# Benchtop parts washer

## Who it is for
Small garages, cycle shops and home mechanics clean greasy parts in buckets. It is slow and messy, and an open bucket is a fire risk. They need a lidded tank that pumps water-based cleaner over the parts and uses it again.

## Goals
- One hand aims the stream; it stays where it is put, so both hands can scrub.
- Grit and metal chips do not stop the flow. The user cleans the intake without tools.
- The lid stays open by itself, even after a light knock.

## Targets
- **Volume:** 20,000 a year.
- **Size, closed:** at most 510 x 370 x 260 mm, loose mains cord excluded.
- **Empty mass:** at most 8 kg.
- **Fill:** at least 12 litres with the parts above the fluid; still works on 6 litres.
- **Parts:** up to 8 kg, with room for one of 300 x 200 mm to lie flat.
- **Flow:** at least 2.5 l/min at the outlet, at either fill.
- **Lid:** opens by at least 65 degrees.
- **Fire:** the lid shuts by itself, from any working state, before the tank's mouth passes 90 °C.

## Power and safety
- 230 V, 50 Hz, from an earthed socket that takes a CEE 7/7 plug.
- At most 0.1 ohm from the plug's earth contact to any metal within reach that a wiring fault could make live.
- Switch and wiring withstand spray from washing.

## Environment
- Indoors on a level bench, with cleaner at room temperature.
- Daily use in sessions of up to an hour.

## Cost
- Factory cost of about €45, for a shop price near €130.
- Tooling may be spread over two years' output.

The designer's answer:

## What the numbers ask for

Twelve litres and 8 kg of parts put about 20 kg in the tank. The footprint limit leaves room for a tank of roughly 400 x 290 mm, so the fluid stands about 110 mm deep and the parts must lie above that. The mouth must stay clear for work, yet shut itself in a fire.

## Decisions

**1. One drawn steel tank.** A folded tank has four upright seams of 220 mm. That is 0.88 m of leak-tight weld each, or 17.6 km a year. A plastic tank has no seams but softens in the fire that the lid must smother. I draw the tank from 1 mm DC01, 398 x 288 mm outside at the top and 220 deep. Corners of R45 and walls tapered by 0.5 degrees let it draw. The rim turns out 16 mm and down 9, which stiffens the mouth and carries the hinge. The cost aim decides for powder-coated mild steel over stainless.

**2. A loose shelf above the fluid.** The shelf is 360 x 280 mm, of 1.25 mm steel, with its top 135 mm above the bench. It stands on two ledges, so it lifts out without tools. A 2 mm dish with 181 holes of 2.5 mm returns the fluid. For 80 N at mid-span, 80 x 280 / 4 = 5,600 N mm. Over the 297 mm of metal left between the notches and holes that is 72 N/mm², about half of the steel's lowest yield. Its end notches make room for fingers, and the right one also clears the pump's cord. A slot lets it draw forward off the spout when its front is tilted up 25 degrees.

**3. A pump in the fluid, without a shaft seal.** A pump outside needs a hole below the fluid and often a rotating seal that grit wears. Instead, a magnet turns in a closed plastic well and the coils sit outside it, cast in resin. A low-voltage pump adds a power supply, which I left out for cost. But hands work in this fluid, so the coils must be wound for 12 V AC and fed by a safety transformer in the mains cord; its price and the new winding have to be worked out. The pump's 0.11 A then becomes 0.11 x 230 / 12 = 2.1 A, too much for the 2 A thermal fuse, which must change, as must the switch's 230 V lamp. The magnet has only 0.5 mm of room at the well's narrow end, so a 10 mm foam filter behind a snap-on grille keeps out chips that could bridge it.

**4. A weak motor that starts unloaded.** A two-pole magnet on 50 Hz mains runs at 3,000 rpm, but must jump into step from rest. Rotor and impeller each have a 40 degree drive tooth, so the rotor can turn up to 280 degrees before it picks up the impeller. Starting with the teeth already touching is to be tested. It may start either way round, so the six vanes are straight and radial. At 35 mm diameter their tips run at π x 0.035 x 50 = 5.5 m/s. I estimate 1.2 m of head at 2.8 l/min.

**5. A bendable spout.** A fixed tap cannot be aimed, and a hose takes a hand. A 9 mm gooseneck of 5 mm bore holds 0.45 N m. Its own weight asks for at most 0.17, when it is bent level just above the shelf. It screws into the pump by an M10 x 1 thread.

**6. A lid stay that melts.** A gas spring holds the lid up but needs a separate release for fire. A folding stay can contain its own. It is 192 mm between pivots and straightens with the lid 74 degrees from shut. The lid still leans 17 degrees over the tank, so it falls when let go. The knee rests 4 mm past centre against a tab. Two disc springs between its links press them apart with 270 N, for an estimated 250 N mm of friction, and the lid adds 20 N mm on the stop, so folding it takes about 4 x 270 / 192 = 6 N. Two 3 mm rivets of a 79 °C alloy join the lower half. Above the rim they could lag behind the mouth's heat, so they sit 5 and 14 mm below it. The lid's 11 N acts 44 mm from the hinge and the stay 102 mm from it, so the stay carries 5 N and the two rivets 0.4 N/mm² in shear. Folding the knee raises that to about 1.6 N/mm². Such an alloy creeps even at room temperature, so a long hold with the lid open is to be tested.

**7. The switch outside, above the fluid.** A drawn steel box on the right wall holds a two-pole switch. The lowest wall hole starts 148 mm above the bench. A foam gasket, cable glands, sealing washers and a splash cap keep spray out. Gasket and powder insulate the box, so it gets its own earth wire to the tank's stud.

## How each piece is made

- **Tank, lid, shelf, switch box:** pressed from blanks, trimmed, pierced and powder coated. The tank takes two draws, and its holes are pierced afterwards.
- **Ledges, pump holder, brackets, stay strips:** progressive dies. The stay's pieces and brackets are zinc plated.
- **Pivot rivets:** cold headed, with a shoulder that keeps the end pivots free and sets the knee springs' squeeze.
- **Pump casing, covers, bobbins:** moulded in PBT-GF30 V0, with draft. Outlet and cord inlet are tapped.
- **Impeller, rotor carrier:** moulded in acetal. The carrier is moulded through the magnet, then reamed to 3 mm.
- **Grille:** moulded in PP.
- **Stator:** stamped 0.5 mm sheets, as an open U so that wound bobbins slide on.
- **Magnet:** ferrite, pressed in a field, fired and ground.
- **Shaft:** stainless rod, ground to 2.92 mm and moulded into the casing.
- **Nozzle:** turned brass, chrome plated and crimped on.
- **Gasket, filter, label:** die cut.
- **Bought:** piano hinge, gooseneck, switch, cord and plug, safety transformer (not in the model yet), glands, disc springs, fusible and blind rivets, thermal fuse, O-ring, screws and other small hardware.

## Order of assembly

1. Weld ledges, holder, earth studs, hinge and lid. Leak-test, then powder coat.
2. Rivet in the stay after the oven, which would melt its fusible rivets.
3. Wind the bobbins, slide them on the stator, and solder the coil link and thermal fuse. Put the stator in the casing, solder the cord, test, pot and close the back.
4. Fit rotor, impeller, seal, cover, filter and grille.
5. Screw the pump under its holder and lead its cord through the wall.
6. Join the earth wires, screw on the box, then plug in the switch and snap it home.
7. Screw in the spout while it is straight, bend it and lay in the shelf. Test earth, insulation, flow and lid fall.

## Check against the brief

The model that follows still lacks the pump's 12 V supply and a spout that lets the lid shut from every working position. It can't be released without both.

- **Size:** met, 459 x 330 x 229 mm.
- **Mass:** about 7 kg estimated, of which the tank is 0.41 m² x 7.85 kg/m² = 3.2 kg. To be weighed, transformer included.
- **Fill:** met. Twelve litres stand 12 mm below the shelf's lip, and 13, the full fill, still stay below it; 6 litres reach about 59 mm, over a grille that ends at 53.
- **Part size:** met; there are 330 mm between the notches and 221 mm in front of the spout.
- **Part load:** 72 N/mm² at the surface, averaged across the width; peaks at the holes are to be tested.
- **Flow:** to be tested at both fills.
- **Aiming:** to be tested; the gooseneck holds about 2.5 times what its own weight asks for at worst.
- **Lid angle:** met, 74 degrees. **Knock:** to be tested.
- **Fire:** missed while the spout is raised or a tall part stands in the way, and otherwise to be tested. The rivets melt at 79 °C and sit below the rim, but may still lag behind it. The freed link, which ends 24 mm from the lower pivot, must also slip past the arm and the wall bracket. A raised spout stands in the lid's way. The lid presses on it with about 20 N and it holds about 4, so it gives way; whether the lid then shuts fully must be tested. Until then the spout has to be bent down, yet it works raised. The gooseneck must be short or limp enough for the lid to shut over it from every working position. Trials have to settle its length and hold, which may cost reach or steadiness. A part that stands well above the rim, 85 mm over the shelf, blocks the lid too. The buyer has to say how tall parts get; the tank may have to be deeper.
- **Earth:** 1.5 m of 0.75 mm² copper is 0.036 ohm. Joints are to be tested, and so is the lid, which is earthed only through hinge and stay. Stator, spout and loose shelf have no earth; they rely on the resin, the plastic casing and the cord's jacket. At 230 V a cut in that jacket could make cleaner and spout live, so the target is missed until the pump runs on 12 V.
- **Spray:** to be tested, also on the transformer, which still takes in 230 V.
- **Intake:** the grille unclips by hand, but its lower hook sits only 10 mm above the floor. Reach is to be tested, and so is how long the foam takes to clog. Steel dust finer than its pores can gather on the magnet and stop the rotor; trials must show whether the intake needs a magnetic trap.
- **Supply:** met, 230 V, 50 Hz, with a CEE 7/7 plug.
- **Duty:** the coils' temperature after an hour is to be tested. So is how the pump's plastics and the powder coat, which parts will scrape, last in the cleaner.
- **Volume:** the presses, dies and moulds suit 20,000 a year, or 400 a week over 50 weeks; cycle times for winding, potting and wiring have to be worked out.
- **Cost:** not costed. The seamless mild-steel tank, the pump without shaft seal and the missing drain serve it; the transformer does not. Parts, labour and tooling, the last spread over 40,000 washers, must be priced against the €45 before release.

Trade-offs I accept: the tank is emptied by pouring, the pump must not run dry, a blown thermal fuse means a new pump, and melted rivets must be replaced by the same alloy.

design.py (build123d, millimetres) builds the pieces and their assembly, and ends with product, the parts list, where each made piece names the folder of its shop programs. Its other words: bodies: what moves as one, the first standing still; joins: how the copies of a body hold; joints: a tree, each at 0 in the pose drawn; after: joints that move first; holds_by: the pair that keeps a setting, or hand, or load; stops: copies that meet at the end of a range; loops: pins that close a linkage; order: each copy with the way it comes from, and how far; show: about six seconds of the product at work; in_place: wound, tied or threaded where it sits; carries: the load of its use; yearly: how many are made in a year; spec: the ratings, loads, sizes and flows of such a product; turn: leaves its place by turning; harnesses: wires and cables with their ends, holds and runs, cut to length; fills: oil, gas, sand, potting or vacuum in a vessel, not drawn. Part 1 of 2:

FILE: design.py
"""Benchtop parts washer, 13 litres: drawn tank, lid on a fusible stay, shelf, submerged pump and bendable spout."""
from collections import namedtuple
from math import acos, asin, atan2, degrees, hypot, radians, tan

from build123d import *


# Tank
T = 1  # sheet of tank, lid and switch box
TANK_L, TANK_W, TANK_H, TANK_R = 398, 288, 220, 45  # outside the walls, at the top
TAPER, FLOOR_R, MOUTH_R = 0.5, 20, 4
RIM, RIM_R, LIP = 16, 3, 9
LITRES, COAT = 13, 0.1  # the room that the powder takes on each face

# Hinge and lid; the lid's sizes count from the hinge pin
HINGE_L, LEAF_W, KNUCKLE_L, KNUCKLE_D, HINGE_PIN = 320, 16, 10, 4.5, 2.5
HINGE_Y, HINGE_Z = TANK_W / 2 + RIM + 2, TANK_H + KNUCKLE_D / 2
LID_L, LID_W, LID_R, LID_Y = 436, 330, 63, -163
SKIRT, SKIRT_R, SKIRT_END, REAR_TRIM = 8, 4, -66, 5
PANEL_L, PANEL_W, PANEL_R, PANEL_Y = 398, 294, 46, -164
PANEL_RISE, PANEL_SLOPE, STEP_R = 3.5, 35, 4
PANEL_Z = KNUCKLE_D / 2 + PANEL_RISE  # underside of the raised panel
LABEL_L, LABEL_W, LABEL_R, LABEL_T, LABEL_AT = 156, 90, 6, 0.2, (-23, -259)

# Shelf: it lies loose, and its ends pass inside the stay
SHELF_L, SHELF_W, SHELF_R, SHELF_Z = 360, 280, 44, 135
SHELF_T, SHELF_LIP, SHELF_EDGE_R = 1.25, 10, 4
DISH_R, DISH_DEPTH, DISH_SLOPE = 92, 2, 12
DRAIN_D, DRAIN_PITCH, DRAIN_RINGS, DRAINS_A_RING = 2.5, 9.5, 8, 5  # each ring has so many holes more than the one inside it
NOTCH_W, NOTCH_DEPTH, NOTCH_R = 100, 15, 6  # the right notch runs out at the rear, to clear the pump's cord
SLOT_W, SLOT_L, SHELF_TILT = 18, 70, 25  # tilted so far, the shelf draws forward off the spout
LEDGE_L, LEDGE_W, LEDGE_H, LEDGE_Z = TANK_L - 2 * TANK_R, 14, 18, SHELF_Z - SHELF_LIP - COAT

# Stay: two arms and two knee links in one line, the knee set off to the rear.
# Each arm is riveted to its link. The lower pair of rivets, nearest a fire, melts at 79 C and lets the lid fall
STRIP_T, STRIP_W, BRACKET_W, BRACKET_R, WASHER_T = 2, 12, 16, 7.5, 1
STAY_L, STAY_X, STAY_Y, STAY_Z = 192, -189, 27, 180  # pivot to pivot; the lower pivot
LID_PIVOT_Y, LID_PIVOT_OUT = -139, 16
ARM_L, JOGGLE_AT, JOGGLE_ANGLE = 44, 18.5, 25
LAP_HOLES, LINK_L = (29, 39), 72  # with the lid open, the lower pair lies below the tank's rim
LAP_RIVET, LAP_HEAD_D, LAP_HEAD_H = 3, 4.5, 0.7
EYE_D = 20
KNEE_OFFSET = (EYE_D - STRIP_W) / 2
STOP_FROM, STOP_TO, STOP_R = 9, 16, 1  # the tab that the knee rests on
PIVOT_D, PIVOT_HEAD_D, PIVOT_HEAD_H, PIVOT_HEAD_R, PIVOT_PLAY = 5, 8.5, 1.5, 0.7, 0.3
TAIL_D, TAIL_HEAD_D, TAIL_HEAD_H, RIVET_PLAY = 3.5, 5.5, 1.2, 0.1
LAP_HOLE = LAP_RIVET + RIVET_PLAY
# Two disc springs between the links press with 270 N. The knee holds 250 N mm by their friction, and folds at about 6 N
DISC_D, DISC_BORE, DISC_T, DISC_FREE, DISC_SQUEEZE = 10, 5.2, 0.5, 0.75, 0.15
SHOULDER = STRIP_T + 2 * (DISC_FREE - DISC_SQUEEZE)
ANGLE_L, ANGLE_HOLES = 39.5, (13, 31)
HAT_L, HAT_TOP, HAT_SLOPE, HAT_HOLES = 50, 14, 65, (-17, 17)
BLIND_RIVET, BRACKET_HOLE = 4, 4.1
BLIND_HOLE = BRACKET_HOLE + 2 * COAT

# Switch box; its sizes count from the middle of its mouth
BOX_Y, BOX_Z = 57, 177
BOX_L, BOX_W, BOX_H, BOX_R, BOX_TOP_R, BOX_FOOT_R = 70, 58, 40, 12, 8, 2
FLANGE_L, FLANGE_W, FLANGE_R, FLANGE_X = 101, 68, 5, -3.5
BOX_SCREWS, BOX_SCREW_HOLE = ((-48, -11), (40, -27), (40, 27)), 3.4
GASKET_T, GASKET_WINDOW = 3, (62, 48, 8)  # closed-cell EPDM foam
SPACER_D, SPACER_L, SEAL_WASHER_T = 6, 2, 0.5  # a spacer on each screw stops the gasket's squeeze at a third
SWITCH_H, SWITCH_CUT = 19, (30.2, 22.2)  # standard cut-out of a two-pole rocker switch
BEZEL, SWITCH_DEPTH, ROCKER_Z, ROCKER_TILT = (36, 27, 3), 17, 2, 8
SWITCH_TABS, TAB_L = {"L in": (10, -5.5), "N in": (10, 5.5), "L out": (0, -5.5), "N out": (0, 5.5)}, 9  # push-on tabs 6.3 x 0.8; the lamp lies across the middle pair

# Cables, glands and earth studs
CORD_D, PUMP_CORD_D, CORD_L = 6.8, 6, 1500  # 3 x 0.75 and 2 x 0.75
Gland = namedtuple("Gland", "thread flats height hexagon bore")
M12, M16 = Gland(12, 15, 21, 5, 7.5), Gland(16, 19, 23, 5.5, 11)  # crimped terminals pass an open M16 gland one by one
GLAND_PITCH, GLAND_THREAD_L, GLAND_SEAL_L, JACKET_PROUD = 1.5, 7, 8, 3
GLAND_HOLE = M16.thread + 0.2 + 2 * COAT
ELBOW_AT, ELBOW_R = (10, -10), 15  # an elbow gland turns the pump's cord down the wall on 2.5 diameters, and covers it past the shelf's edge
STUD_AT, STUD_L = (17, 16), 12  # the earth studs of tank and box face each other
STUD_FLANGE, TERMINAL_T, SPRING_WASHER_T, EARTH_NUT_H = 1, 0.75, 0.9, 3.2

# Spout
SPOUT_X, SPOUT_Y = 99, 90
SPOUT_D, SPOUT_BORE, WINDING_PITCH, WINDING_DEPTH = 9, 5, 2.8, 0.3
SPOUT_RISE, SPOUT_BENDS = 184, ((77, 90), (120, 30), (290, 13))  # height where it starts to bend; radius and angle
SPOUT_FOLD_Z, SPOUT_FOLD = 146, 60
SPOUT_THREAD, SPOUT_THREAD_L = 10, 20  # M10 x 1
NOZZLE_D, NOZZLE_TIP_D, NOZZLE_BORE, NOZZLE_L, NOZZLE_TAPER, NOZZLE_SOCKET = 11, 7.5, 5.5, 33, 16, 12
NOZZLE_CHAMFER, DRILL_POINT, CRIMP = 0.4, 118, 0.2
BEAD_Z = NOZZLE_SOCKET - 1.5 * WINDING_PITCH  # the crimp rolls the socket's wall in between two windings

# Pump; z runs along its shaft from the bulkhead toward the intake, y is up
# At 3000 rpm the vanes' tips run at 5.5 m/s and give 1.2 m of head, which sends 2.8 l/min through the spout and takes about 4 W.
VOLTS, WATTS, AMPS = 230, 10, 0.11
PUMP_Z, WALL, ROOT_R, DRAFT, FINE_DRAFT = 32, 2, 0.6, 1, 0.5
CASE_L, CASE_W, CASE_H, CASE_R = 72, 60, 45, 8
CHAMBER_D, CHAMBER_H, CHAMBER_WALL = 37, 18, 2.5
OUTLET_Z, OUTLET_D, OUTLET_TOP = 9.5, 16, 43
HANGER_Z, HANGER_TOP, HANGER_D, HANGER_PILOT = (-10, -34), 35, 7.5, 2.8
EAR_X, EAR_D, EAR_PILOT, EAR_HOLE = 25, 6, 2.3, 3.2
WELL_D, WELL_WALL, WELL_DEPTH = 14.4, 1.2, 24.5
ROTOR_BORE, SHAFT_PLAY = 3, 0.08  # the rotor is reamed, and the shaft ground to run in it
SHAFT_D, SHAFT_HOLE, SHAFT_L, SHAFT_SEAT, THRUST_T = ROTOR_BORE - SHAFT_PLAY, 3, 50, 4, 0.5
RUN_PLAY, END_PLAY, SLIP = 0.2, 0.5, 0.4
MAGNET_D, MAGNET_BORE, MAGNET_L, MAGNET_Z, MAGNET_KEY = 13, 6, 20, -22, 1.5  # anisotropic ferrite Y30, oriented across its diameter
HUB_D, NOSE_D, COLLAR, DOG_H, DOG_ANGLE = 12, 7, 1.5, 3, 40
DOG_Z = MAGNET_Z + MAGNET_L + COLLAR
IMPELLER_D, VANES, VANE_T, VANE_Z, VANE_TOP = 35, 6, 1.4, 10, 16
COVER_T, COVER_D, EYE_HOLE, SEAL_D, SEAL_CORD, SEAL_GROOVE = 3, 44, 17, CHAMBER_D, 1.5, (2, 1.15)
FILTER_D, FILTER_T, FILTER_Z, CUP_BORE = 39, 10, 6, 38  # open-cell foam, 45 pores an inch: it stops chips that would bridge the magnet's gap
GRILLE_D, GRILLE_Z, GRILLE_SLOT, GRILLE_PITCH = CUP_BORE + 2 * WALL, FILTER_Z + FILTER_T, 1.5, 3.5
HOOK_R, HOOK_W, HOOK_ANGLE, HOOK_TIP, BARB, HOOK_PLAY = 24.5, 8, 45, 3.5, 0.8, 0.2  # a pinch of about 8 N on its two hooks frees the grille
STATOR_L, LEG_X, LEG_W, STACK, POLE_STEP = 64, 10.5, 8, 16, (17.5, 12)
BOBBIN_L, BOBBIN_CHEEK, BOBBIN_WALL, COIL_BUILD = 27, 1.2, 1.25, 4.5
BOBBIN_Z = -WALL - STATOR_L + LEG_W + BOBBIN_L / 2
PAD_W, PAD_T, WIRE_SLOT = 4.5, 2, 1  # the terminal pad on a bobbin's rear cheek
PIN_D, PIN_L, PIN_SEAT, PIN_Y = 1, 8, 2.5, 12
PIN_X = {"start": -3, "finish": 3, "tie": 8}  # the winding's two ends, and a tie pin on which the live core meets the fuse
INLET_Z, INLET_D, INLET_TOP, CABLE_END = -62, 18, 35, 22  # the cord comes in from above through a gland; its jacket ends in the resin, high enough for the cores to bend to their pins
INLET_L = INLET_TOP - CASE_H / 2 + WALL
FUSE, FUSE_PITCH = (6.2, 2.3, 6.3), 4  # both its legs leave at one end
HOLDER_W, HOLDER_H, HOLDER_NOSE, HOLDER_HOLE = 40, 30, 10, 4

UP = (Align.CENTER, Align.CENTER, Align.MIN)
DOWN = (Align.CENTER, Align.CENTER, Align.MAX)


def lean(height, angle=TAPER):
    return height * tan(radians(angle))


def end_wall(side, y, z):
    """The outside of the tank's left (-1) or right (1) wall, z pointing out of it."""
    return Plane((side * (TANK_L / 2 - lean(TANK_H - z)), y, z), x_dir=(0, side, 0), z_dir=(side, 0, -lean(1)))


def rear_wall_y(z):
    return TANK_W / 2 - T - lean(TANK_H - z)


def top_edges(part):
    return part.edges().group_by(Axis.Z)[-1]


def edges_at(part, z):
    return part.edges().filter_by(lambda e: abs(e.bounding_box().min.Z - z) + abs(e.bounding_box().max.Z - z) < 0.01)


# Drawn pieces. Each form is the solid under the sheet's upper face (depth 0) or lower face (depth = its thickness).

def tank_form(depth):
    with BuildPart() as form:
        with BuildSketch(Plane.XY.offset(TANK_H - depth)):
            RectangleRounded(TANK_L + 2 * (RIM - depth), TANK_W + 2 * (RIM - depth), TANK_R + RIM - depth)
        extrude(amount=depth - LIP)
        fillet(top_edges(form), RIM_R - depth)
        with Locations((0, 0, TANK_H - LIP)):  # the lip ends on this block
            Box(TANK_L + 4 * RIM, TANK_W + 4 * RIM, TANK_H, align=DOWN)
        inset = T - depth + lean(depth)
        with BuildSketch(Plane.XY.offset(T - depth)):
            inset += lean(TANK_H - T)
            RectangleRounded(TANK_L - 2 * inset, TANK_W - 2 * inset, TANK_R - inset)
        extrude(amount=TANK_H, taper=-TAPER, mode=Mode.SUBTRACT)
        fillet(edges_at(form, T - depth), FLOOR_R - T + depth)
        fillet(form.faces().sort_by(Axis.Z)[-1].inner_wires()[0].edges(), MOUTH_R - depth)
    return form.part


BOX_SEAT = end_wall(1, BOX_Y, BOX_Z).location
HAT = end_wall(-1, STAY_Y, STAY_Z).location
TANK_HOLES = [*[(HAT * Pos(0, y), BLIND_HOLE) for y in HAT_HOLES], *[(BOX_SEAT * Pos(at), BOX_SCREW_HOLE) for at in BOX_SCREWS],
              (BOX_SEAT * Pos(ELBOW_AT), GLAND_HOLE)]


def make_tank():
    with BuildPart() as tank:
        add(tank_form(0))
        add(tank_form(T), mode=Mode.SUBTRACT)
        for place, d in TANK_HOLES:
            with Locations(place):
                Cylinder(d / 2, 4 * T, mode=Mode.SUBTRACT)
    return tank.part


def lid_form(depth):
    border = KNUCKLE_D / 2 + T - depth
    inset = lean(depth, PANEL_SLOPE / 2)
    with BuildPart() as form:
        with BuildSketch(Plane((0, LID_Y, border))):
            RectangleRounded(LID_L - 2 * depth, LID_W - 2 * depth, LID_R - depth)
        extrude(amount=-3 * SKIRT)
        fillet(top_edges(form), SKIRT_R - depth)
        with BuildSketch(Plane((0, PANEL_Y, border))):
            RectangleRounded(PANEL_L - 2 * inset, PANEL_W - 2 * inset, PANEL_R - inset)
        extrude(amount=PANEL_RISE, taper=90 - PANEL_SLOPE)
        fillet(form.faces().filter_by(Plane.XY).sort_by(Axis.Z)[-2].inner_wires()[0].edges(), STEP_R + depth)
        fillet(top_edges(form), STEP_R + T - depth)
    return form.part


LID_HOLES = [(STAY_X + x, LID_PIVOT_Y) for x in ANGLE_HOLES]


def make_lid():
    with BuildPart() as lid:
        add(lid_form(0))
        add(lid_form(T), mode=Mode.SUBTRACT)
        with BuildSketch(Plane.XY.offset(KNUCKLE_D / 2 + T - SKIRT)):  # the skirt is trimmed away along the hinge side
            with Locations((0, LID_Y)):
                RectangleRounded(LID_L - 2 * REAR_TRIM, LID_W - 2 * REAR_TRIM, LID_R - REAR_TRIM)
            with Locations((0, SKIRT_END)):
                Rectangle(2 * LID_L, LID_W, align=(Align.CENTER, Align.MAX))
        extrude(amount=3 * SKIRT, mode=Mode.INTERSECT)
        with Locations(*LID_HOLES):
            Hole(BLIND_HOLE / 2)
    return lid.part


def shelf_form(depth):
    with BuildPart() as form:
        with BuildSketch(Plane.XY.offset(-depth)):
            RectangleRounded(SHELF_L - 2 * depth, SHELF_W - 2 * depth, SHELF_R - depth)
        extrude(amount=-3 * SHELF_LIP)
        fillet(top_edges(form), SHELF_EDGE_R - depth)
        with Locations((0, 0, -depth)):
            rim = DISH_R + lean(depth, DISH_SLOPE / 2)
            Cone(rim - lean(DISH_DEPTH, 90 - DISH_SLOPE), rim, DISH_DEPTH, align=DOWN, mode=Mode.SUBTRACT)
        fillet(edges_at(form, -depth - DISH_DEPTH), 10 + depth)
        fillet(form.faces().sort_by(Axis.Z)[-1].inner_wires()[0].edges(), 10 - depth)
    return form.part


DRAINS = [(0, 0)] + [tuple(place.position)[:2] for ring in range(1, DRAIN_RINGS + 1) for place in PolarLocations(ring * DRAIN_PITCH, ring * DRAINS_A_RING)]


def make_shelf():
    with BuildPart() as shelf:
        add(shelf_form(0))
        add(shelf_form(SHELF_T), mode=Mode.SUBTRACT)
        split(bisect_by=Plane.XY.offset(-SHELF_LIP))
        with BuildSketch() as cuts:
            inner, front = SHELF_L / 2 - NOTCH_DEPTH, NOTCH_DEPTH - NOTCH_W / 2
            for side, rear in ((-1, -front), (1, SHELF_W)):  # finger notches, their ends at 45 degrees
                corners = [(inner, front), (inner + NOTCH_W, front - NOTCH_W), (inner + NOTCH_W, rear + NOTCH_W), (inner, rear)]
                Polygon(*[(side * x, y) for x, y in corners][::side], align=None)
            with Locations((SPOUT_X, SHELF_W / 2)):
                Rectangle(SLOT_W, 2 * SLOT_L)
            fillet(cuts.vertices(), NOTCH_R)
            with Locations(*DRAINS):
                Circle(DRAIN_D / 2)
        extrude(amount=2 * SHELF_LIP, both=True, mode=Mode.SUBTRACT)
    return shelf.part


def box_form(depth):
    with BuildPart() as form:
        with Locations((0, 0, T - depth)):
            Box(2 * FLANGE_L, 2 * FLANGE_W, 20, align=DOWN)
        with BuildSketch(Plane.XY.offset(T - depth)):
            RectangleRounded(BOX_L - 2 * depth, BOX_W - 2 * depth, BOX_R - depth)
        extrude(amount=BOX_H - T)
        fillet(top_edges(form), BOX_TOP_R - depth)
        fillet(form.faces().filter_by(Plane.XY).sort_by(Axis.Z)[1].inner_wires()[0].edges(), BOX_FOOT_R + depth)
    return form.part


SWITCH_FACE = Plane((-BOX_L / 2, 0, SWITCH_H), x_dir=(0, 1, 0), z_dir=(-1, 0, 0))
CORD_FACE = Plane((BOX_L / 2, 0, SWITCH_H), x_dir=(0, 1, 0), z_dir=(1, 0, 0))


def flange_outline(hole):
    with BuildSketch() as outline:
        with Locations((FLANGE_X, 0)):
            RectangleRounded(FLANGE_L, FLANGE_W, FLANGE_R)
        with Locations(*BOX_SCREWS):
            Circle(hole / 2, mode=Mode.SUBTRACT)
    return outline.sketch


def make_switch_box():
    with BuildPart() as box:
        add(box_form(0))
        add(box_form(T), mode=Mode.SUBTRACT)
        extrude(flange_outline(BOX_SCREW_HOLE), BOX_H + T, mode=Mode.INTERSECT)
        with BuildSketch(SWITCH_FACE):
            Rectangle(*SWITCH_CUT)
        extrude(amount=-2 * T, mode=Mode.SUBTRACT)
        with BuildSketch(CORD_FACE):
            Circle(GLAND_HOLE / 2)
        extrude(amount=-2 * T, mode=Mode.SUBTRACT)
    return box.part


def make_box_gasket():
    with BuildPart() as gasket:
        with BuildSketch():
            add(flange_outline(SPACER_D))
            RectangleRounded(*GASKET_WINDOW, mode=Mode.SUBTRACT)
        extrude(amount=GASKET_T)
    return gasket.part


def make_label():
    with BuildPart() as label:
        with BuildSketch():
            RectangleRounded(LABEL_L, LABEL_W, LABEL_R)
        extrude(amount=LABEL_T)
    return label.part


# Stamped strips. Each is folded along a line of (y, z) points through the middle of the sheet.

def folded(line, width, thickness, end_r):
    with BuildPart() as strip:
        with BuildSketch(Plane.YZ):
            with BuildLine():
                FilletPolyline(*line, radius=1.5 * thickness)
            trace(line_width=thickness)
        extrude(amount=width / 2, both=True)
        fillet(strip.edges().filter_by(GeomType.LINE).filter_by(
            lambda e: abs(e.length - thickness) < 0.01 and any(hypot(e.center().Y - y, e.center().Z - z) < 0.01 for y, z in (line[0], line[-1]))), end_r)
    return strip.part


MID = STRIP_T / 2
ARM_LINE = [(-STRIP_W / 2, MID), (JOGGLE_AT, MID), (JOGGLE_AT + lean(STRIP_T, 90 - JOGGLE_ANGLE), MID + STRIP_T), (ARM_L, MID + STRIP_T)]
ANGLE_LINE = [(MID, LID_PIVOT_OUT + BRACKET_W / 2), (MID, MID), (ANGLE_L, MID)]
HAT_FOOT = STAY_X - WASHER_T - HAT.position.X - T - MID
HAT_SPAN = HAT_TOP / 2 + lean(HAT_FOOT - MID, 90 - HAT_SLOPE)
HAT_LINE = [(y, MID if abs(y) < HAT_SPAN else HAT_FOOT + lean(y)) for y in (-HAT_L / 2, -HAT_SPAN, -HAT_TOP / 2, HAT_TOP / 2, HAT_SPAN, HAT_L / 2)]
LEDGE_LINE = [(-LEDGE_W, -T / 2), (-T / 2 - lean(T / 2), -T / 2), (-T / 2 - lean(LEDGE_H), -LEDGE_H)]
HOLDER_Z, SPOUT_Z = PUMP_Z + HANGER_TOP, PUMP_Z + OUTLET_TOP
HOLDER_LINE = [(-HOLDER_NOSE, MID), *[(rear_wall_y(HOLDER_Z + z) - SPOUT_Y - MID, z) for z in (MID, HOLDER_H)]]
HOLDER_HOLES = [((z - sum(HANGER_Z) / 2), 0) for z in HANGER_Z]


def make_ledge():
    return folded(LEDGE_LINE, LEDGE_L, T, 3)


def make_pump_holder():
    with BuildPart() as holder:
        add(folded(HOLDER_LINE, HOLDER_W, STRIP_T, 5))
        with Locations(*HOLDER_HOLES):
            Hole(HOLDER_HOLE / 2)
    return holder.part


def make_lid_bracket():
    with BuildPart() as bracket:
        add(folded(ANGLE_LINE, BRACKET_W, STRIP_T, BRACKET_R))
        with Locations(*[(0, y) for y in ANGLE_HOLES]):
            Hole(BRACKET_HOLE / 2)
        with Locations(Location((0, 0, LID_PIVOT_OUT), (90, 0, 0))):
            Hole((TAIL_D + RIVET_PLAY) / 2)
    return bracket.part


def make_wall_bracket():
    with BuildPart() as bracket:
        add(folded(HAT_LINE, BRACKET_W, STRIP_T, BRACKET_R))
        Hole((TAIL_D + RIVET_PLAY) / 2)
        with Locations(*[Location((0, 0, HAT_FOOT), (TAPER, 0, 0)) * Pos(0, y) for y in HAT_HOLES]):
            Hole(BRACKET_HOLE / 2)
    return bracket.part


def make_stay_arm():
    with BuildPart() as arm:
        add(folded(ARM_LINE, STRIP_W, STRIP_T, 1))
        with BuildSketch():  # the pivot end is round
            SlotCenterPoint((0, ARM_L), (0, 0), STRIP_W + 0.01)
        extrude(amount=2 * STRIP_T, mode=Mode.INTERSECT)
        Hole((PIVOT_D + PIVOT_PLAY) / 2)
        with Locations(*[(0, y) for y in LAP_HOLES]):
            Hole(LAP_HOLE / 2)
    return arm.part


def link_outline(way, nose=0):
    """A knee link about its pivot, running toward +y (way 1) or -y; its straight edge lies at -x."""
    with BuildSketch() as outline:
        Circle(EYE_D / 2)
        with Locations((-KNEE_OFFSET, way * LINK_L / 2)):
            Rectangle(STRIP_W, LINK_L)
        fillet(outline.vertices().sort_by(Axis.Y, reverse=way > 0)[:2], 1)
        if nose:
            with Locations((STOP_R - EYE_D / 2, 0)):
                Rectangle(STRIP_W - STOP_R, nose, align=Align.MIN)
            fillet(outline.vertices().group_by(Axis.Y)[-1].sort_by(Axis.X)[-1], 3)
    return outline.sketch


def make_upper_link():
    with BuildPart() as link:
        extrude(link_outline(1), STRIP_T)
        Hole((PIVOT_D + PIVOT_PLAY) / 2)
        with Locations(*[(-KNEE_OFFSET, STAY_L / 2 - y) for y in LAP_HOLES]):
            Hole(LAP_HOLE / 2)
    return link.part


STOP_H = SHOULDER + STRIP_T + 0.5


def make_lower_link():
    with BuildPart() as link:
        extrude(link_outline(-1, STOP_TO), STRIP_T)
        with BuildSketch(Plane.XZ.offset(-STOP_FROM)):  # the stop tab stands across the upper link's edge
            with BuildLine():
                FilletPolyline((-KNEE_OFFSET, MID), (-EYE_D / 2 - MID, MID), (-EYE_D / 2 - MID, STOP_H), radius=STOP_R + MID)
            trace(line_width=STRIP_T)
        extrude(amount=STOP_TO - STOP_FROM, dir=(0, 1, 0))
        Hole((TAIL_D + RIVET_PLAY) / 2)
        with Locations(*[(-KNEE_OFFSET, y - STAY_L / 2) for y in LAP_HOLES]):
            Hole(LAP_HOLE / 2)
    return link.part


def make_pivot_rivet(tail=None):
    """Shoulder rivet as set, or with a plain tail of that length. The shoulder keeps the end pivots free, and sets the squeeze of the knee's springs."""
    with BuildPart() as rivet:
        Cylinder(PIVOT_HEAD_D / 2, PIVOT_HEAD_H, align=UP)
        fillet(top_edges(rivet), PIVOT_HEAD_R)
        Cylinder(PIVOT_D / 2, SHOULDER, align=DOWN)
        Cylinder(TAIL_D / 2, SHOULDER + STRIP_T + (tail or 0), align=DOWN)
        if not tail:
            with Locations((0, 0, -SHOULDER - STRIP_T)):
                Cylinder(TAIL_HEAD_D / 2, TAIL_HEAD_H, align=DOWN)
            fillet(rivet.edges().group_by(Axis.Z)[0], 0.6)
    return rivet.part


# Spout, about the mouth of the pump's outlet

def spout_line():
    with BuildLine(Plane.XZ) as line:
        end = Line((0, 0), (0, SPOUT_RISE - SPOUT_Z))
        for radius, angle in SPOUT_BENDS:
            end = JernArc(end @ 1, end % 1, radius, angle)
        Line(end @ 1, end @ 1 + (end % 1) * NOZZLE_SOCKET)
    return line.wire()


def windings(start, end):
    """The gooseneck between two lengths along its line; each winding shows as a rib."""
    line = spout_line().trim(start / SPOUT_L, end / SPOUT_L)
    steps = 2 * round(line.length / WINDING_PITCH)
    stations = [Plane(line @ (k / steps), x_dir=(0, 1, 0), z_dir=line % (k / steps)) for k in range(steps + 1)]
    with BuildPart() as neck:
        for k, station in enumerate(stations):
            with BuildSketch(station):
                Circle(SPOUT_D / 2 - WINDING_DEPTH * (k % 2))
        loft(ruled=True)
        with BuildSketch(stations[0]):
            Circle(SPOUT_BORE / 2)
        sweep(path=line, mode=Mode.SUBTRACT)
    return neck.part


SPOUT_L, FOLD_AT = spout_line().length, SPOUT_FOLD_Z - SPOUT_Z


def make_gooseneck_foot():
    with BuildPart() as foot:
        with BuildSketch():  # the threaded end fitting
            RegularPolygon(6.5, 6, major_radius=False)
        extrude(amount=5)
        Cylinder(6, 15, align=UP)
        Cylinder(SPOUT_THREAD / 2, SPOUT_THREAD_L, align=DOWN)
        Hole(SPOUT_BORE / 2)
        add(windings(15, FOLD_AT))
    return foot.part


def make_gooseneck_arch():
    return windings(FOLD_AT, SPOUT_L)


def make_nozzle(spread=0):
    """From its socket's mouth at z = 0 to its tip. As crimped, or with the socket that much wider."""
    socket, sleeve = (SPOUT_D + spread) / 2, (NOZZLE_D + spread) / 2
    bead = [] if spread else [(0, BEAD_Z - WINDING_PITCH / 2), (WINDING_DEPTH, BEAD_Z), (0, BEAD_Z + WINDING_PITCH / 2)]
    with BuildPart() as nozzle:
        with BuildSketch(Plane.XZ):
            Polygon((socket, 0), (sleeve, 0), *[(sleeve - depth, z) for depth, z in bead], (sleeve, NOZZLE_SOCKET), (NOZZLE_D / 2, NOZZLE_L - NOZZLE_TAPER),
                    (NOZZLE_TIP_D / 2, NOZZLE_L), (NOZZLE_BORE / 2, NOZZLE_L), (NOZZLE_BORE / 2, NOZZLE_SOCKET + lean(socket - NOZZLE_BORE / 2, 90 - DRILL_POINT / 2)),
                    (socket, NOZZLE_SOCKET), *[(socket - depth, z) for depth, z in bead[::-1]], align=None)
        revolve(axis=Axis.Z)
        chamfer(nozzle.edges().group_by(Axis.Z)[0].sort_by(SortBy.RADIUS)[-1], NOZZLE_CHAMFER)
    return nozzle.part


# Pump: a wet magnet rotor in a blind well, between the legs of a potted U stator

def drafted(radius, height, draft=DRAFT, mode=Mode.ADD):
    """A round post or hole that narrows from z = 0 up (height > 0) or down."""
    end = radius - lean(abs(height), draft)
    return Cone(radius, end, height, align=UP, mode=mode) if height > 0 else Cone(end, radius, -height, align=DOWN, mode=mode)


def case_block(inset, z, length):
    """The motor case from z backward, its sides inset; it widens toward the back."""
    inset += lean(z, DRAFT)
    with BuildPart() as block:
        with BuildSketch(Plane.XY.offset(z - length)):
            inset -= lean(length, DRAFT)
            RectangleRounded(CASE_W - 2 * inset, CASE_H - 2 * inset, CASE_R - inset)
        extrude(amount=length, taper=DRAFT)
    return block.part


def on_top(z, y):
    return Location((0, y, z), (-90, 0, 0))


EARS = [(-EAR_X, 0), (EAR_X, 0)]
INLET = on_top(INLET_Z, INLET_TOP)


def make_pump_casing(tapped=True):
    with BuildPart() as casing:
        add(case_block(0, 0, CASE_L))
        fillet(top_edges(casing), 1)
        drafted(CHAMBER_D / 2 + CHAMBER_WALL + lean(CHAMBER_H, FINE_DRAFT), CHAMBER_H, FINE_DRAFT)
        with BuildSketch():  # screw bosses, tied to the chamber
            Rectangle(2 * EAR_X, 2 * WALL)
            with Locations(*EARS):
                Circle(EAR_D / 2)
        extrude(amount=CHAMBER_H, taper=FINE_DRAFT)
        with Locations(on_top(OUTLET_Z, CHAMBER_D / 4)):
            drafted(OUTLET_D / 2, OUTLET_TOP - CHAMBER_D / 4, FINE_DRAFT)
        with Locations(*[on_top(z, CASE_H / 2) for z in HANGER_Z]):
            drafted(HANGER_D / 2, HANGER_TOP - CASE_H / 2)
        with Locations(on_top(INLET_Z, CASE_H / 2)):
            drafted(INLET_D / 2, INLET_TOP - CASE_H / 2)
        add(case_block(WALL, -WALL, CASE_L), mode=Mode.SUBTRACT)
        fillet(edges_at(casing, -WALL), ROOT_R)
        drafted(WELL_D / 2 + WELL_WALL, -WELL_DEPTH - WALL, FINE_DRAFT)
        drafted(SHAFT_D / 2 + WALL, -WELL_DEPTH - SHAFT_SEAT - WALL, FINE_DRAFT)
        with BuildSketch(Plane.XY.offset(-WALL).reverse()):  # ribs that hold the stator's legs
            with GridLocations(2 * LEG_X, 0, 2, 1):
                Rectangle(1.4, CASE_H - WALL)
            Rectangle(CASE_W, STACK + 2 * SLIP, mode=Mode.SUBTRACT)
        extrude(amount=10, taper=FINE_DRAFT)
        with Locations((0, 0, CHAMBER_H)):
            drafted(CHAMBER_D / 2, -CHAMBER_H, FINE_DRAFT, Mode.SUBTRACT)
            with Locations(*EARS):
                drafted(EAR_PILOT / 2, -10, FINE_DRAFT, Mode.SUBTRACT)
        with Locations(*[(x, y, -WALL) for x, y in EARS]):  # the bosses are cored from behind
            drafted(EAR_PILOT / 2, 8, FINE_DRAFT, Mode.SUBTRACT)
        drafted(WELL_D / 2, -WELL_DEPTH, FINE_DRAFT, Mode.SUBTRACT)
        Cylinder(SHAFT_D / 2, WELL_DEPTH + SHAFT_SEAT, align=DOWN, mode=Mode.SUBTRACT)  # the shaft is moulded in
        with Locations(*[on_top(z, HANGER_TOP) for z in HANGER_Z]):
            drafted(HANGER_PILOT / 2, -12, FINE_DRAFT, Mode.SUBTRACT)
        with Locations(on_top(OUTLET_Z, OUTLET_TOP)):  # M10 x 1 for the spout
            drafted(SPOUT_THREAD / 2 - 0.7, CHAMBER_D / 4 - OUTLET_TOP, FINE_DRAFT, Mode.SUBTRACT)
            if tapped:
                Hole(SPOUT_THREAD / 2 - 0.5, OUTLET_TOP - CHAMBER_D / 4)
                Hole(SPOUT_THREAD / 2, SPOUT_THREAD_L + 2)
        with Locations(INLET):  # M12 x 1.5 for the cord's gland
            drafted(M12.thread / 2 - 1, -INLET_L, FINE_DRAFT, Mode.SUBTRACT)
            if tapped:
                Hole(M12.thread / 2, INLET_L)
    return casing.part


def make_stator():
    with BuildPart() as stator:
        with Locations((0, 0, -WALL)):
            Box(2 * LEG_X + LEG_W, STACK, STATOR_L, align=DOWN)
            Box(2 * LEG_X - LEG_W, STACK, STATOR_L - LEG_W, align=DOWN, mode=Mode.SUBTRACT)
        with BuildSketch(Plane.XY.offset(-WALL)):  # cut back round the well but for two opposite horns, which park the rotor about 3 degrees off the field so that it starts
            Rectangle(*POLE_STEP)
            for corner in (Align.MIN, Align.MAX):
                Rectangle(POLE_STEP[0] / 2, STACK, align=corner)
        extrude(amount=-WELL_DEPTH - 1, mode=Mode.SUBTRACT)
        fillet(stator.edges().filter_by(Axis.Y).group_by(Axis.Z)[0], 3)
    return stator.part


TUBE = (LEG_W + 2 * BOBBIN_WALL, STACK + 2 * BOBBIN_WALL)
COIL = (TUBE[0] + 2 * COIL_BUILD, TUBE[1] + 2 * COIL_BUILD)
CHEEK = (COIL[0] + 1, COIL[1] + 1)
PAD_Z = -BOBBIN_L / 2 - PAD_T
PINS = [Pos(x, PIN_Y, PAD_Z + PIN_SEAT) for x in PIN_X.values()]


def make_bobbin():
    with BuildPart() as bobbin:
        with BuildSketch(Plane.YZ):
            Rectangle(TUBE[1], BOBBIN_L - BOBBIN_CHEEK)
        extrude(amount=TUBE[0] / 2, both=True, taper=FINE_DRAFT)
        with BuildSketch(Plane.YZ):
            with GridLocations(0, BOBBIN_L - BOBBIN_CHEEK, 1, 2):
                Rectangle(CHEEK[1], BOBBIN_CHEEK)
        extrude(amount=CHEEK[0] / 2, both=True, taper=FINE_DRAFT)
        with BuildSketch(Plane.YZ):  # terminal pad
            with Locations((PIN_Y - PAD_W / 2, PAD_Z)):
                Rectangle(PAD_W, PAD_T + BOBBIN_CHEEK / 2, align=Align.MIN)
        extrude(amount=CHEEK[0] / 2, both=True, taper=FINE_DRAFT)
        with Locations(*PINS):
            Cylinder(PIN_D / 2, PIN_L, align=DOWN, mode=Mode.SUBTRACT)
        with Locations((0, TUBE[1] / 2, BOBBIN_CHEEK - BOBBIN_L / 2)):  # the slot keeps the start of the wire outside the winding
            Box(WIRE_SLOT, CHEEK[1], BOBBIN_L, align=(Align.CENTER, Align.MIN, Align.MAX), mode=Mode.SUBTRACT)
        with BuildSketch():
            Rectangle(LEG_W + SLIP, STACK + SLIP)
        extrude(amount=BOBBIN_L / 2, both=True, taper=-FINE_DRAFT, mode=Mode.SUBTRACT)
    return bobbin.part


def make_coil():  # with its wrap of tape
    with BuildPart() as coil:
        with BuildSketch():
            RectangleRounded(*COIL, COIL_BUILD)
            Rectangle(*TUBE, mode=Mode.SUBTRACT)
        extrude(amount=BOBBIN_L / 2 - BOBBIN_CHEEK, both=True)
    return coil.part


LEGS = [Pos(x, 0, BOBBIN_Z) for x in (-LEG_X, LEG_X)]
TERMINALS = {f"{name} {n}": leg * pin for n, leg in enumerate(LEGS, 1) for name, pin in zip(PIN_X, PINS)}
FUSE_AT = Vector(LEG_X, (COIL[1] + FUSE[1]) / 2, BOBBIN_Z)  # it is taped to the second winding


def make_terminal_pin():
    with BuildPart() as pin:
        Cylinder(PIN_D / 2, PIN_L, align=DOWN)
    return pin.part


def make_thermal_fuse():
    with BuildPart() as fuse:
        Box(*FUSE)
    return fuse.part


def make_potting():  # poured round the wires, whose room is left out
    with BuildPart() as resin:
        add(case_block(WALL, -WALL, CASE_L - 2 * WALL))
        with Locations(INLET * Pos(0, 0, -GLAND_THREAD_L)):  # it fills the inlet round the jacket, up to the gland
            Cylinder(M12.thread / 2, INLET_L, align=DOWN)
        add([make_pump_casing(), make_stator(), Pos(FUSE_AT) * make_thermal_fuse()], mode=Mode.SUBTRACT)
        with Locations(*LEGS):
            add(make_bobbin(), mode=Mode.SUBTRACT)
        with BuildSketch(*LEGS):
            RectangleRounded(*COIL, COIL_BUILD)
        extrude(amount=BOBBIN_L / 2, both=True, mode=Mode.SUBTRACT)
        with Locations(*TERMINALS.values()):
            Cylinder(PIN_D / 2, PIN_L, align=DOWN, mode=Mode.SUBTRACT)
        with Locations(INLET):
            Hole(PUMP_CORD_D / 2, INLET_TOP - CABLE_END)
    return resin.part.solids().sort_by(SortBy.VOLUME)[-1]


def make_back_cover():
    return case_block(WALL + 0.1, WALL - CASE_L, WALL)


def make_shaft():
    with BuildPart() as shaft:
        Cylinder(SHAFT_D / 2, SHAFT_L, align=UP)
    return shaft.part


def make_magnet():
    with BuildPart() as magnet:
        with BuildSketch(Plane.XY.offset(MAGNET_Z)):
            Circle(MAGNET_D / 2)
            Circle(MAGNET_BORE / 2, mode=Mode.SUBTRACT)
            SlotOverall(MAGNET_BORE + MAGNET_KEY, MAGNET_KEY, mode=Mode.SUBTRACT)  # two keyways for the carrier
        extrude(amount=MAGNET_L)
    return magnet.part


def dog(z, start, inside):
    """A drive tooth round the carrier's nose. Rotor and impeller have one each, so the rotor starts unloaded."""
    with BuildPart() as tooth:
        with BuildSketch(Plane.XZ.rotated((0, 0, start))):
            with Locations((inside / 2, z)):
                Rectangle((HUB_D - inside - RUN_PLAY) / 2, DOG_H, align=Align.MIN)
        revolve(axis=Axis.Z, revolution_arc=DOG_ANGLE)
    return tooth.part


def make_rotor_carrier(reamed=True):
    with BuildPart() as carrier:
        with Locations((0, 0, MAGNET_Z - COLLAR)):
            Cylinder(HUB_D / 2, MAGNET_L + 2 * COLLAR, align=UP)
        add(make_magnet(), mode=Mode.SUBTRACT)
        with Locations((0, 0, DOG_Z)):
            drafted(NOSE_D / 2, VANE_Z - DOG_Z, FINE_DRAFT)
        add(dog(DOG_Z, 0, NOSE_D - RUN_PLAY))
        for end in (MAGNET_Z - COLLAR, VANE_Z):  # cored small by two pins that meet at the magnet's front face
            depth = MAGNET_Z + MAGNET_L - end
            with Locations((0, 0, end)):
                drafted(ROTOR_BORE / 2 - 0.3 + lean(abs(depth), FINE_DRAFT), depth, FINE_DRAFT, Mode.SUBTRACT)
        if reamed:
            Hole(ROTOR_BORE / 2)
    return carrier.part


def make_impeller():
    back = DOG_Z + DOG_H + RUN_PLAY
    with BuildPart() as impeller:
        for end in (back, VANE_TOP):  # the vanes run down the hub, to fill the chamber
            with BuildSketch(Plane.XY.offset(VANE_Z)):
                with PolarLocations(IMPELLER_D / 4, VANES):
                    Rectangle(IMPELLER_D / 2, VANE_T)
            extrude(amount=end - VANE_Z, taper=FINE_DRAFT)
        with Locations((0, 0, VANE_Z)):
            Cone(HUB_D / 2 - 1, ROTOR_BORE / 2 + 1.5, VANE_TOP - VANE_Z, align=UP)
            drafted(HUB_D / 2, back - VANE_Z, FINE_DRAFT)
        with Locations((0, 0, back)):
            drafted((NOSE_D + RUN_PLAY) / 2, VANE_Z - back, FINE_DRAFT, Mode.SUBTRACT)
        add(dog(back - DOG_H, DOG_ANGLE, NOSE_D + RUN_PLAY))
        with Locations((0, 0, VANE_TOP)):
            drafted((ROTOR_BORE + RUN_PLAY) / 2, VANE_Z - VANE_TOP, FINE_DRAFT, Mode.SUBTRACT)
    return impeller.part


HUB_FACE = VANE_TOP + THRUST_T + END_PLAY - CHAMBER_H


def make_impeller_cover():
    eye_w, eye_l = WALL + BARB + 2 * HOOK_PLAY, HOOK_W + 2 * HOOK_PLAY
    with BuildPart() as cover:
        with BuildSketch():
            Circle(COVER_D / 2)
            SlotCenterToCenter(2 * EAR_X, EAR_D + 2)
            RectangleRounded(2 * (HOOK_R + COVER_T), eye_l + 2 * WALL, WALL, rotation=HOOK_ANGLE)
        extrude(amount=COVER_T, taper=DRAFT)
        with Locations(*EARS):
            Hole(EAR_HOLE / 2)
        with PolarLocations(HOOK_R + HOOK_PLAY - eye_w / 2, 2, HOOK_ANGLE):  # eyes for the grille's hooks
            Box(eye_w, eye_l, COVER_T, align=UP, mode=Mode.SUBTRACT)
        with Locations((0, 0, COVER_T)):  # the filter's cup
            drafted(GRILLE_D / 2, GRILLE_Z - COVER_T)
        with Locations((0, 0, GRILLE_Z)):
            drafted(CUP_BORE / 2, COVER_T - GRILLE_Z, mode=Mode.SUBTRACT)
        drafted(CHAMBER_D / 2 - 0.1, HUB_FACE)
        with BuildSketch(Plane.XY.offset(HUB_FACE)):  # the spigot is a ring
            Circle(CHAMBER_D / 2 - 1.5)
        extrude(amount=-HUB_FACE, mode=Mode.SUBTRACT)
        with BuildSketch():  # groove of the O-ring
            Circle(SEAL_D / 2 - 0.1 + SEAL_GROOVE[0])
            Circle(SEAL_D / 2 - 0.1, mode=Mode.SUBTRACT)
        extrude(amount=SEAL_GROOVE[1], mode=Mode.SUBTRACT)
        Cylinder(EYE_HOLE / 2, COVER_T, align=UP, mode=Mode.SUBTRACT)
        for z, reach, top in ((0, EYE_HOLE / 2 + 1, COVER_T), (COVER_T, CUP_BORE / 2 + 1, FILTER_Z)):  # three spokes carry the shaft's hub and the filter
            with BuildSketch(Plane.XY.offset(z)):
                with PolarLocations(reach / 2, 3):
                    Rectangle(reach, WALL)
            extrude(amount=top - z)
        drafted(SHAFT_HOLE / 2 + WALL, FILTER_Z)
        drafted(SHAFT_HOLE / 2 + WALL, HUB_FACE)
        with Locations((0, 0, HUB_FACE)):
            Cylinder(SHAFT_HOLE / 2, 5.5, align=UP, mode=Mode.SUBTRACT)
    return cover.part


def make_filter():
    with BuildPart() as pad:
        Cylinder(FILTER_D / 2, FILTER_T, align=UP)
    return pad.part


def hook_room(depth):
    """The strip that the grille's two hooks lie in, from its underside down."""
    with BuildPart() as room:
        with BuildSketch(Plane.XY.offset(GRILLE_Z)):
            Rectangle(2 * GRILLE_D, HOOK_W)
        extrude(amount=-depth, taper=FINE_DRAFT)
    return room.part


def make_grille():
    root = HOOK_R - lean(GRILLE_Z, FINE_DRAFT)
    with BuildPart() as grille:
        with BuildSketch(Plane.XZ):  # hooks with a lead-in of 30 degrees
            crest, ledge = HOOK_R + BARB, -HOOK_PLAY / 2
            Polygon((root, GRILLE_Z), (root - WALL - ROOT_R, GRILLE_Z), (root - WALL, GRILLE_Z - ROOT_R), (HOOK_R - WALL, -HOOK_TIP),
                    (crest - lean(HOOK_TIP - 1, 30), -HOOK_TIP), (crest, -1), (crest, ledge), (HOOK_R, ledge), align=None)
            mirror(about=Plane.YZ)
        extrude(amount=HOOK_W, both=True)
        add(hook_room(GRILLE_Z + HOOK_TIP), mode=Mode.INTERSECT)
        with BuildSketch(Plane.XY.offset(GRILLE_Z)):
            Circle(GRILLE_D / 2)
            Rectangle(2 * root, HOOK_W)
            for k in range(-4, 5):
                with Locations((0, k * GRILLE_PITCH)):
                    SlotOverall(round(2 * ((CUP_BORE / 2 - WALL) ** 2 - (k * GRILLE_PITCH) ** 2) ** 0.5), GRILLE_SLOT, mode=Mode.SUBTRACT)
        extrude(amount=WALL)
    return grille.part


# Bought parts

def ring(outside, bore, thickness):
    with BuildPart() as washer:
        Cylinder(outside / 2, thickness, align=UP)
        Hole(bore / 2)
    return washer.part


def make_hinge_leaf(side):
    """The tank's leaf (-1) with the pin, or the lid's leaf (1), lying shut."""
    with BuildPart() as leaf:
        with Locations((0, -LEAF_W / 2, side * (KNUCKLE_D - T) / 2)):
            Box(HINGE_L, LEAF_W, T)
        Cylinder(KNUCKLE_D / 2, HINGE_L, rotation=(0, 90, 0))
        with Locations((-side * KNUCKLE_L / 2, 0)):
            with GridLocations(2 * KNUCKLE_L, 0, HINGE_L // (2 * KNUCKLE_L), 1):
                Box(KNUCKLE_L + 0.4, 2 * KNUCKLE_D, 2 * KNUCKLE_D, mode=Mode.SUBTRACT)
        Cylinder(HINGE_PIN / 2 + 0.05 * (side > 0), HINGE_L, rotation=(0, 90, 0), mode=Mode.SUBTRACT if side > 0 else Mode.ADD)
    return leaf.part


def make_pan_screw(d, length, head_d, head_h):
    with BuildPart() as screw:
        Cylinder(head_d / 2, head_h, align=UP)
        fillet(top_edges(screw), head_h / 2)
        Cylinder(d / 2, length, align=DOWN)
        with Locations(*[Location((0, 0, head_h), (0, 0, angle)) for angle in (0, 90)]):
            Box(d, d / 4, head_h, mode=Mode.SUBTRACT)
    return screw.part


def make_nut(d, flats, height):
    with BuildPart() as nut:
        with BuildSketch():
            RegularPolygon(flats / 2, 6, major_radius=False, rotation=30)
        extrude(amount=height)
        Hole(d / 2)
    return nut.part


def make_blind_rivet():
    with BuildPart() as rivet:
        Cylinder(4.2, 1.5, align=UP)
        Cylinder(BLIND_RIVET / 2, T + STRIP_T, align=DOWN)
        with Locations((0, 0, -T - STRIP_T)):
            Cylinder(2.9, 5.5, align=DOWN)
        fillet(rivet.edges().group_by(Axis.Z)[0] + top_edges(rivet), 1.2)
    return rivet.part


def make_lap_rivet():
    with BuildPart() as rivet:
        Cylinder(LAP_RIVET / 2, 2 * STRIP_T, align=UP)
        Cylinder(LAP_HEAD_D / 2, LAP_HEAD_H, align=DOWN)
        fillet(rivet.edges().group_by(Axis.Z)[0], 0.6)
        mirror(about=Plane.XY.offset(STRIP_T))
    return rivet.part


def make_disc_spring():  # at its free height
    with BuildPart() as disc:
        with BuildSketch(Plane.XZ):
            Polygon((DISC_D / 2, 0), (DISC_D / 2, DISC_T), (DISC_BORE / 2, DISC_FREE), (DISC_BORE / 2, DISC_FREE - DISC_T), align=None)
        revolve(axis=Axis.Z)
    return disc.part


def make_weld_stud():  # M4
    with BuildPart() as stud:
        Cylinder(5.5 / 2, STUD_FLANGE, align=UP)
        Cylinder(2, STUD_L, align=UP)
    return stud.part


def make_o_ring():
    with BuildPart() as seal:
        Torus((SEAL_D + SEAL_CORD) / 2, SEAL_CORD / 2)
    return seal.part


def make_switch_housing():
    with BuildPart() as housing:
        Box(*BEZEL, align=UP)
        chamfer(top_edges(housing), 1)
        Box(SWITCH_CUT[0] - 0.3, SWITCH_CUT[1] - 0.3, SWITCH_DEPTH, align=DOWN)
        with BuildSketch(Plane.XZ):  # snap wedges
            end = SWITCH_CUT[0] / 2
            Polygon((end - 0.2, -T - 2 * COAT), (end - 0.2, -11), (end + 0.6, -T - 2 * COAT), align=None)
            mirror(about=Plane.YZ)
        extrude(amount=5, both=True)
        with Locations((0, 0, -5)):
            Box(25, 18, 10, align=UP, mode=Mode.SUBTRACT)
        with Locations((0, 0, ROCKER_Z - 0.5)):
            Cylinder(0.85, 20, rotation=(90, 0, 0), mode=Mode.SUBTRACT)
        with Locations(*[(x, y, -SWITCH_DEPTH) for x, y in SWITCH_TABS.values()]):
            Box(0.8, 6.3, TAB_L, align=DOWN)
    return housing.part


def make_switch_rocker():
    with BuildPart() as rocker:
        with BuildSketch(Plane.XZ):
            Circle(12)
            Polygon((0, 2.5), (-12, 4), (-12, -2), (12, -2), (12, 4), align=None, mode=Mode.INTERSECT)
        extrude(amount=8.8, both=True)
        Cylinder(0.8, 19.8, rotation=(90, 0, 0))
    return rocker.part

def make_splash_cap():
    with BuildPart() as cap:
        Box(30, 22, 5.5, align=UP)
        fillet(cap.edges().filter_by(lambda e: e.center().Z > 1), 1.5)
        Box(28, 20, 4.8, align=UP, mode=Mode.SUBTRACT)
        with BuildSketch(Plane.XY.offset(5.5)):  # grip ribs
            with GridLocations(18, 6.5, 2, 3):
                SlotOverall(8, 1.4)
        extrude(amount=0.6)
    return cap.part


def make_gland(size, cord):  # sealing ring, body and dome nut are drawn as one
    with BuildPart() as gland:
        Cylinder(size.flats / 2, size.height, align=UP)
        fillet(top_edges(gland), 3.5)
        add(Pos(0, 0, 1) * make_nut(cord, size.flats, size.hexagon - 1))
        Cylinder(size.thread / 2, GLAND_THREAD_L, align=DOWN)
        Hole(cord / 2)
        with Locations((0, 0, size.height - GLAND_SEAL_L)):  # only the seal and its claws close on the jacket
            Cylinder(size.bore / 2, size.height + GLAND_THREAD_L, align=DOWN, mode=Mode.SUBTRACT)
    return gland.part


ELBOW_LEG = Location((0, ELBOW_R, M16.hexagon + ELBOW_R), (-90, 0, 30))


def make_elbow_gland():
    straight = make_gland(M16, PUMP_CORD_D)
    with BuildPart() as elbow:
        add(split(straight, Plane.XY.offset(M16.hexagon), Keep.BOTTOM, mode=Mode.PRIVATE))
        with BuildSketch(Plane.XY.offset(M16.hexagon)):
            Circle(M16.thread / 2)
            Circle(M16.bore / 2, mode=Mode.SUBTRACT)
        revolve(axis=Axis((0, ELBOW_R, M16.hexagon), (-1, 0, 0)), revolution_arc=90)
        add(ELBOW_LEG * split(straight, Plane.XY, mode=Mode.PRIVATE))
    return elbow.part


PLUG_L, PLUG_D = 62, 39.5


def make_plug():  # CEE 7/7
    with BuildPart() as plug:
        with BuildSketch(Plane.XZ):
            Polygon((0, 0), (18.4, 0), (18.4, 17.5), (PLUG_D / 2, 17.5), (PLUG_D / 2, 21.5), (9, 38), (6, 38), (4.5, PLUG_L), (0, PLUG_L), align=None)
        revolve(axis=Axis.Z)
        with GridLocations(38.4, 0, 2, 1):  # guide grooves
            Box(6, 5.4, 17.5, align=UP, mode=Mode.SUBTRACT)
        with GridLocations(0, 36.4, 1, 2):  # channels of the earth strips
            Box(9, 6, 17.5, align=UP, mode=Mode.SUBTRACT)
        with Locations((0, 10)):  # takes a French socket's earth pin
            Cylinder(2.75, 17.5, align=UP, mode=Mode.SUBTRACT)
        with GridLocations(19, 0, 2, 1):
            Cylinder(2.4, 19, align=DOWN)
    return plug.part


# The stay's length sets how far the lid opens
def pivot_span(angle):
    """From the lower to the upper pivot of the stay, with the lid at that angle."""
    return Vector(0, LID_PIVOT_Y, PANEL_Z - LID_PIVOT_OUT).rotate(Axis.X, -angle) + Vector(0, HINGE_Y - STAY_Y, HINGE_Z - STAY_Z)


ON_LID, ON_TANK = (-LID_PIVOT_Y, LID_PIVOT_OUT - PANEL_Z), (HINGE_Y - STAY_Y, HINGE_Z - STAY_Z)
OPEN = degrees(acos((hypot(*ON_LID) ** 2 + hypot(*ON_TANK) ** 2 - STAY_L ** 2) / (2 * hypot(*ON_LID) * hypot(*ON_TANK))) + atan2(*ON_LID[::-1]) - atan2(*ON_TANK[::-1]))
SHUT = -degrees(KNUCKLE_D / (HINGE_Y + TANK_W / 2 + RIM - RIM_R))  # its front border lies on the rim
FOLD = 180 + 2 * degrees(atan2(KNEE_OFFSET, STAY_L / 2) - asin(pivot_span(SHUT).length / 2 / hypot(KNEE_OFFSET, STAY_L / 2)))

HINGE = Pos(0, HINGE_Y, HINGE_Z)
LID = HINGE * Rot(-OPEN, 0, 0)
STAY = Plane((STAY_X, STAY_Y, STAY_Z), x_dir=pivot_span(OPEN).cross(Vector(1, 0, 0)), z_dir=(1, 0, 0)).location
KNEE = STAY * Pos(KNEE_OFFSET, STAY_L / 2)
TOP = STAY * Pos(0, STAY_L)
UPPER_ARM = TOP * Location((0, 0, SHOULDER + STRIP_T), (180, 0, 0))  # the stay's upper half lies one shoulder further in
DISCS = [KNEE * Pos(0, 0, STRIP_T - DISC_SQUEEZE), KNEE * Location((0, 0, SHOULDER + DISC_SQUEEZE), (180, 0, 0))]
PUMP = Plane((SPOUT_X + OUTLET_Z, SPOUT_Y, PUMP_Z), x_dir=(0, -1, 0), z_dir=(-1, 0, 0)).location
COVER = PUMP * Pos(0, 0, CHAMBER_H)
SPOUT = Pos(SPOUT_X, SPOUT_Y, SPOUT_Z)
NOZZLE = SPOUT * Plane(spout_line() @ 1, z_dir=spout_line() % 1).location * Pos(0, 0, -NOZZLE_SOCKET)
BOX = BOX_SEAT * Pos(0, 0, SPACER_L)
SWITCH = BOX * SWITCH_FACE.location
ROCKER = SWITCH * Pos(0, 0, ROCKER_Z - 0.5)
CORD_GLAND = BOX * CORD_FACE.location
INWARD = Location((0, 0, -T), (180, 0, 0))  # from a wall's outside to its inside
ELBOW = BOX_SEAT * Pos(ELBOW_AT) * INWARD
STUDS = [BOX_SEAT * Pos(STUD_AT), BOX * Pos(*STUD_AT, BOX_H) * INWARD]
TAG_STACK = TERMINAL_T + SPRING_WASHER_T + EARTH_NUT_H
# Each ring terminal has its own washer and nut: the cord's earth lowest on the tank's stud, the bond on the box's stud, and its other end above the cord's
TAGS = [stud * Location((0, 0, STUD_FLANGE + below * TAG_STACK), (0, 0, angle)) for stud, below, angle in ((STUDS[0], 0, 180), (STUDS[1], 0, 195), (STUDS[0], 1, 165))]
ON_TAGS = [tag * Pos(0, 0, TERMINAL_T) for tag in TAGS]
PLUG = Location((-120, 168, PLUG_D / 2), (0, 90, 0))

if __name__ == "__main__":
    ledge, arm, pivot_rivet, bobbin, coil = make_ledge(), make_stay_arm(), make_pivot_rivet(), make_bobbin(), make_coil()
    blind_rivet, stud, spring_washer = make_blind_rivet(), make_weld_stud(), ring(7.6, 4.1, SPRING_WASHER_T)
    pivot_washer, thrust_washer = ring(10, 5.3, WASHER_T), ring(7, 3.2, THRUST_T)
    lap_rivet, disc_spring, terminal_pin = make_lap_rivet(), make_disc_spring(), make_terminal_pin()
    spacer, seal_washer, gland_nut = ring(SPACER_D, 3.2, SPACER_L), ring(7, 3.2, SEAL_WASHER_T), make_nut(M16.thread, 22, 5)
    box_screw, box_nut, earth_nut = make_pan_screw(3, 10, 5.6, 2.4), make_nut(3, 5.5, 4), make_nut(4, 7, EARTH_NUT_H)
    cover_screw, holder_screw = make_pan_screw(2.9, 9.5, 5.5, 2.4), make_pan_screw(3.5, 13, 6.6, 2.9)
    assembly = Compound(children=[
        Location() * make_tank(),  # Tank-1
        *[Rot(0, 0, angle) * Pos(0, rear_wall_y(LEDGE_Z), LEDGE_Z) * ledge for angle in (0, 180)],  # Ledge
        Pos(PUMP.position.X - sum(HANGER_Z) / 2, SPOUT_Y, HOLDER_Z) * make_pump_holder(),  # Pump holder-1
        Pos(0, 0, SHELF_Z) * make_shelf(),  # Shelf-1
        HINGE * make_hinge_leaf(-1),  # Hinge tank leaf-1
        LID * make_hinge_leaf(1),  # Hinge lid leaf-1
        LID * make_lid(),  # Lid-1
        LID * Pos(*LABEL_AT, PANEL_Z - LABEL_T) * make_label(),  # Label-1
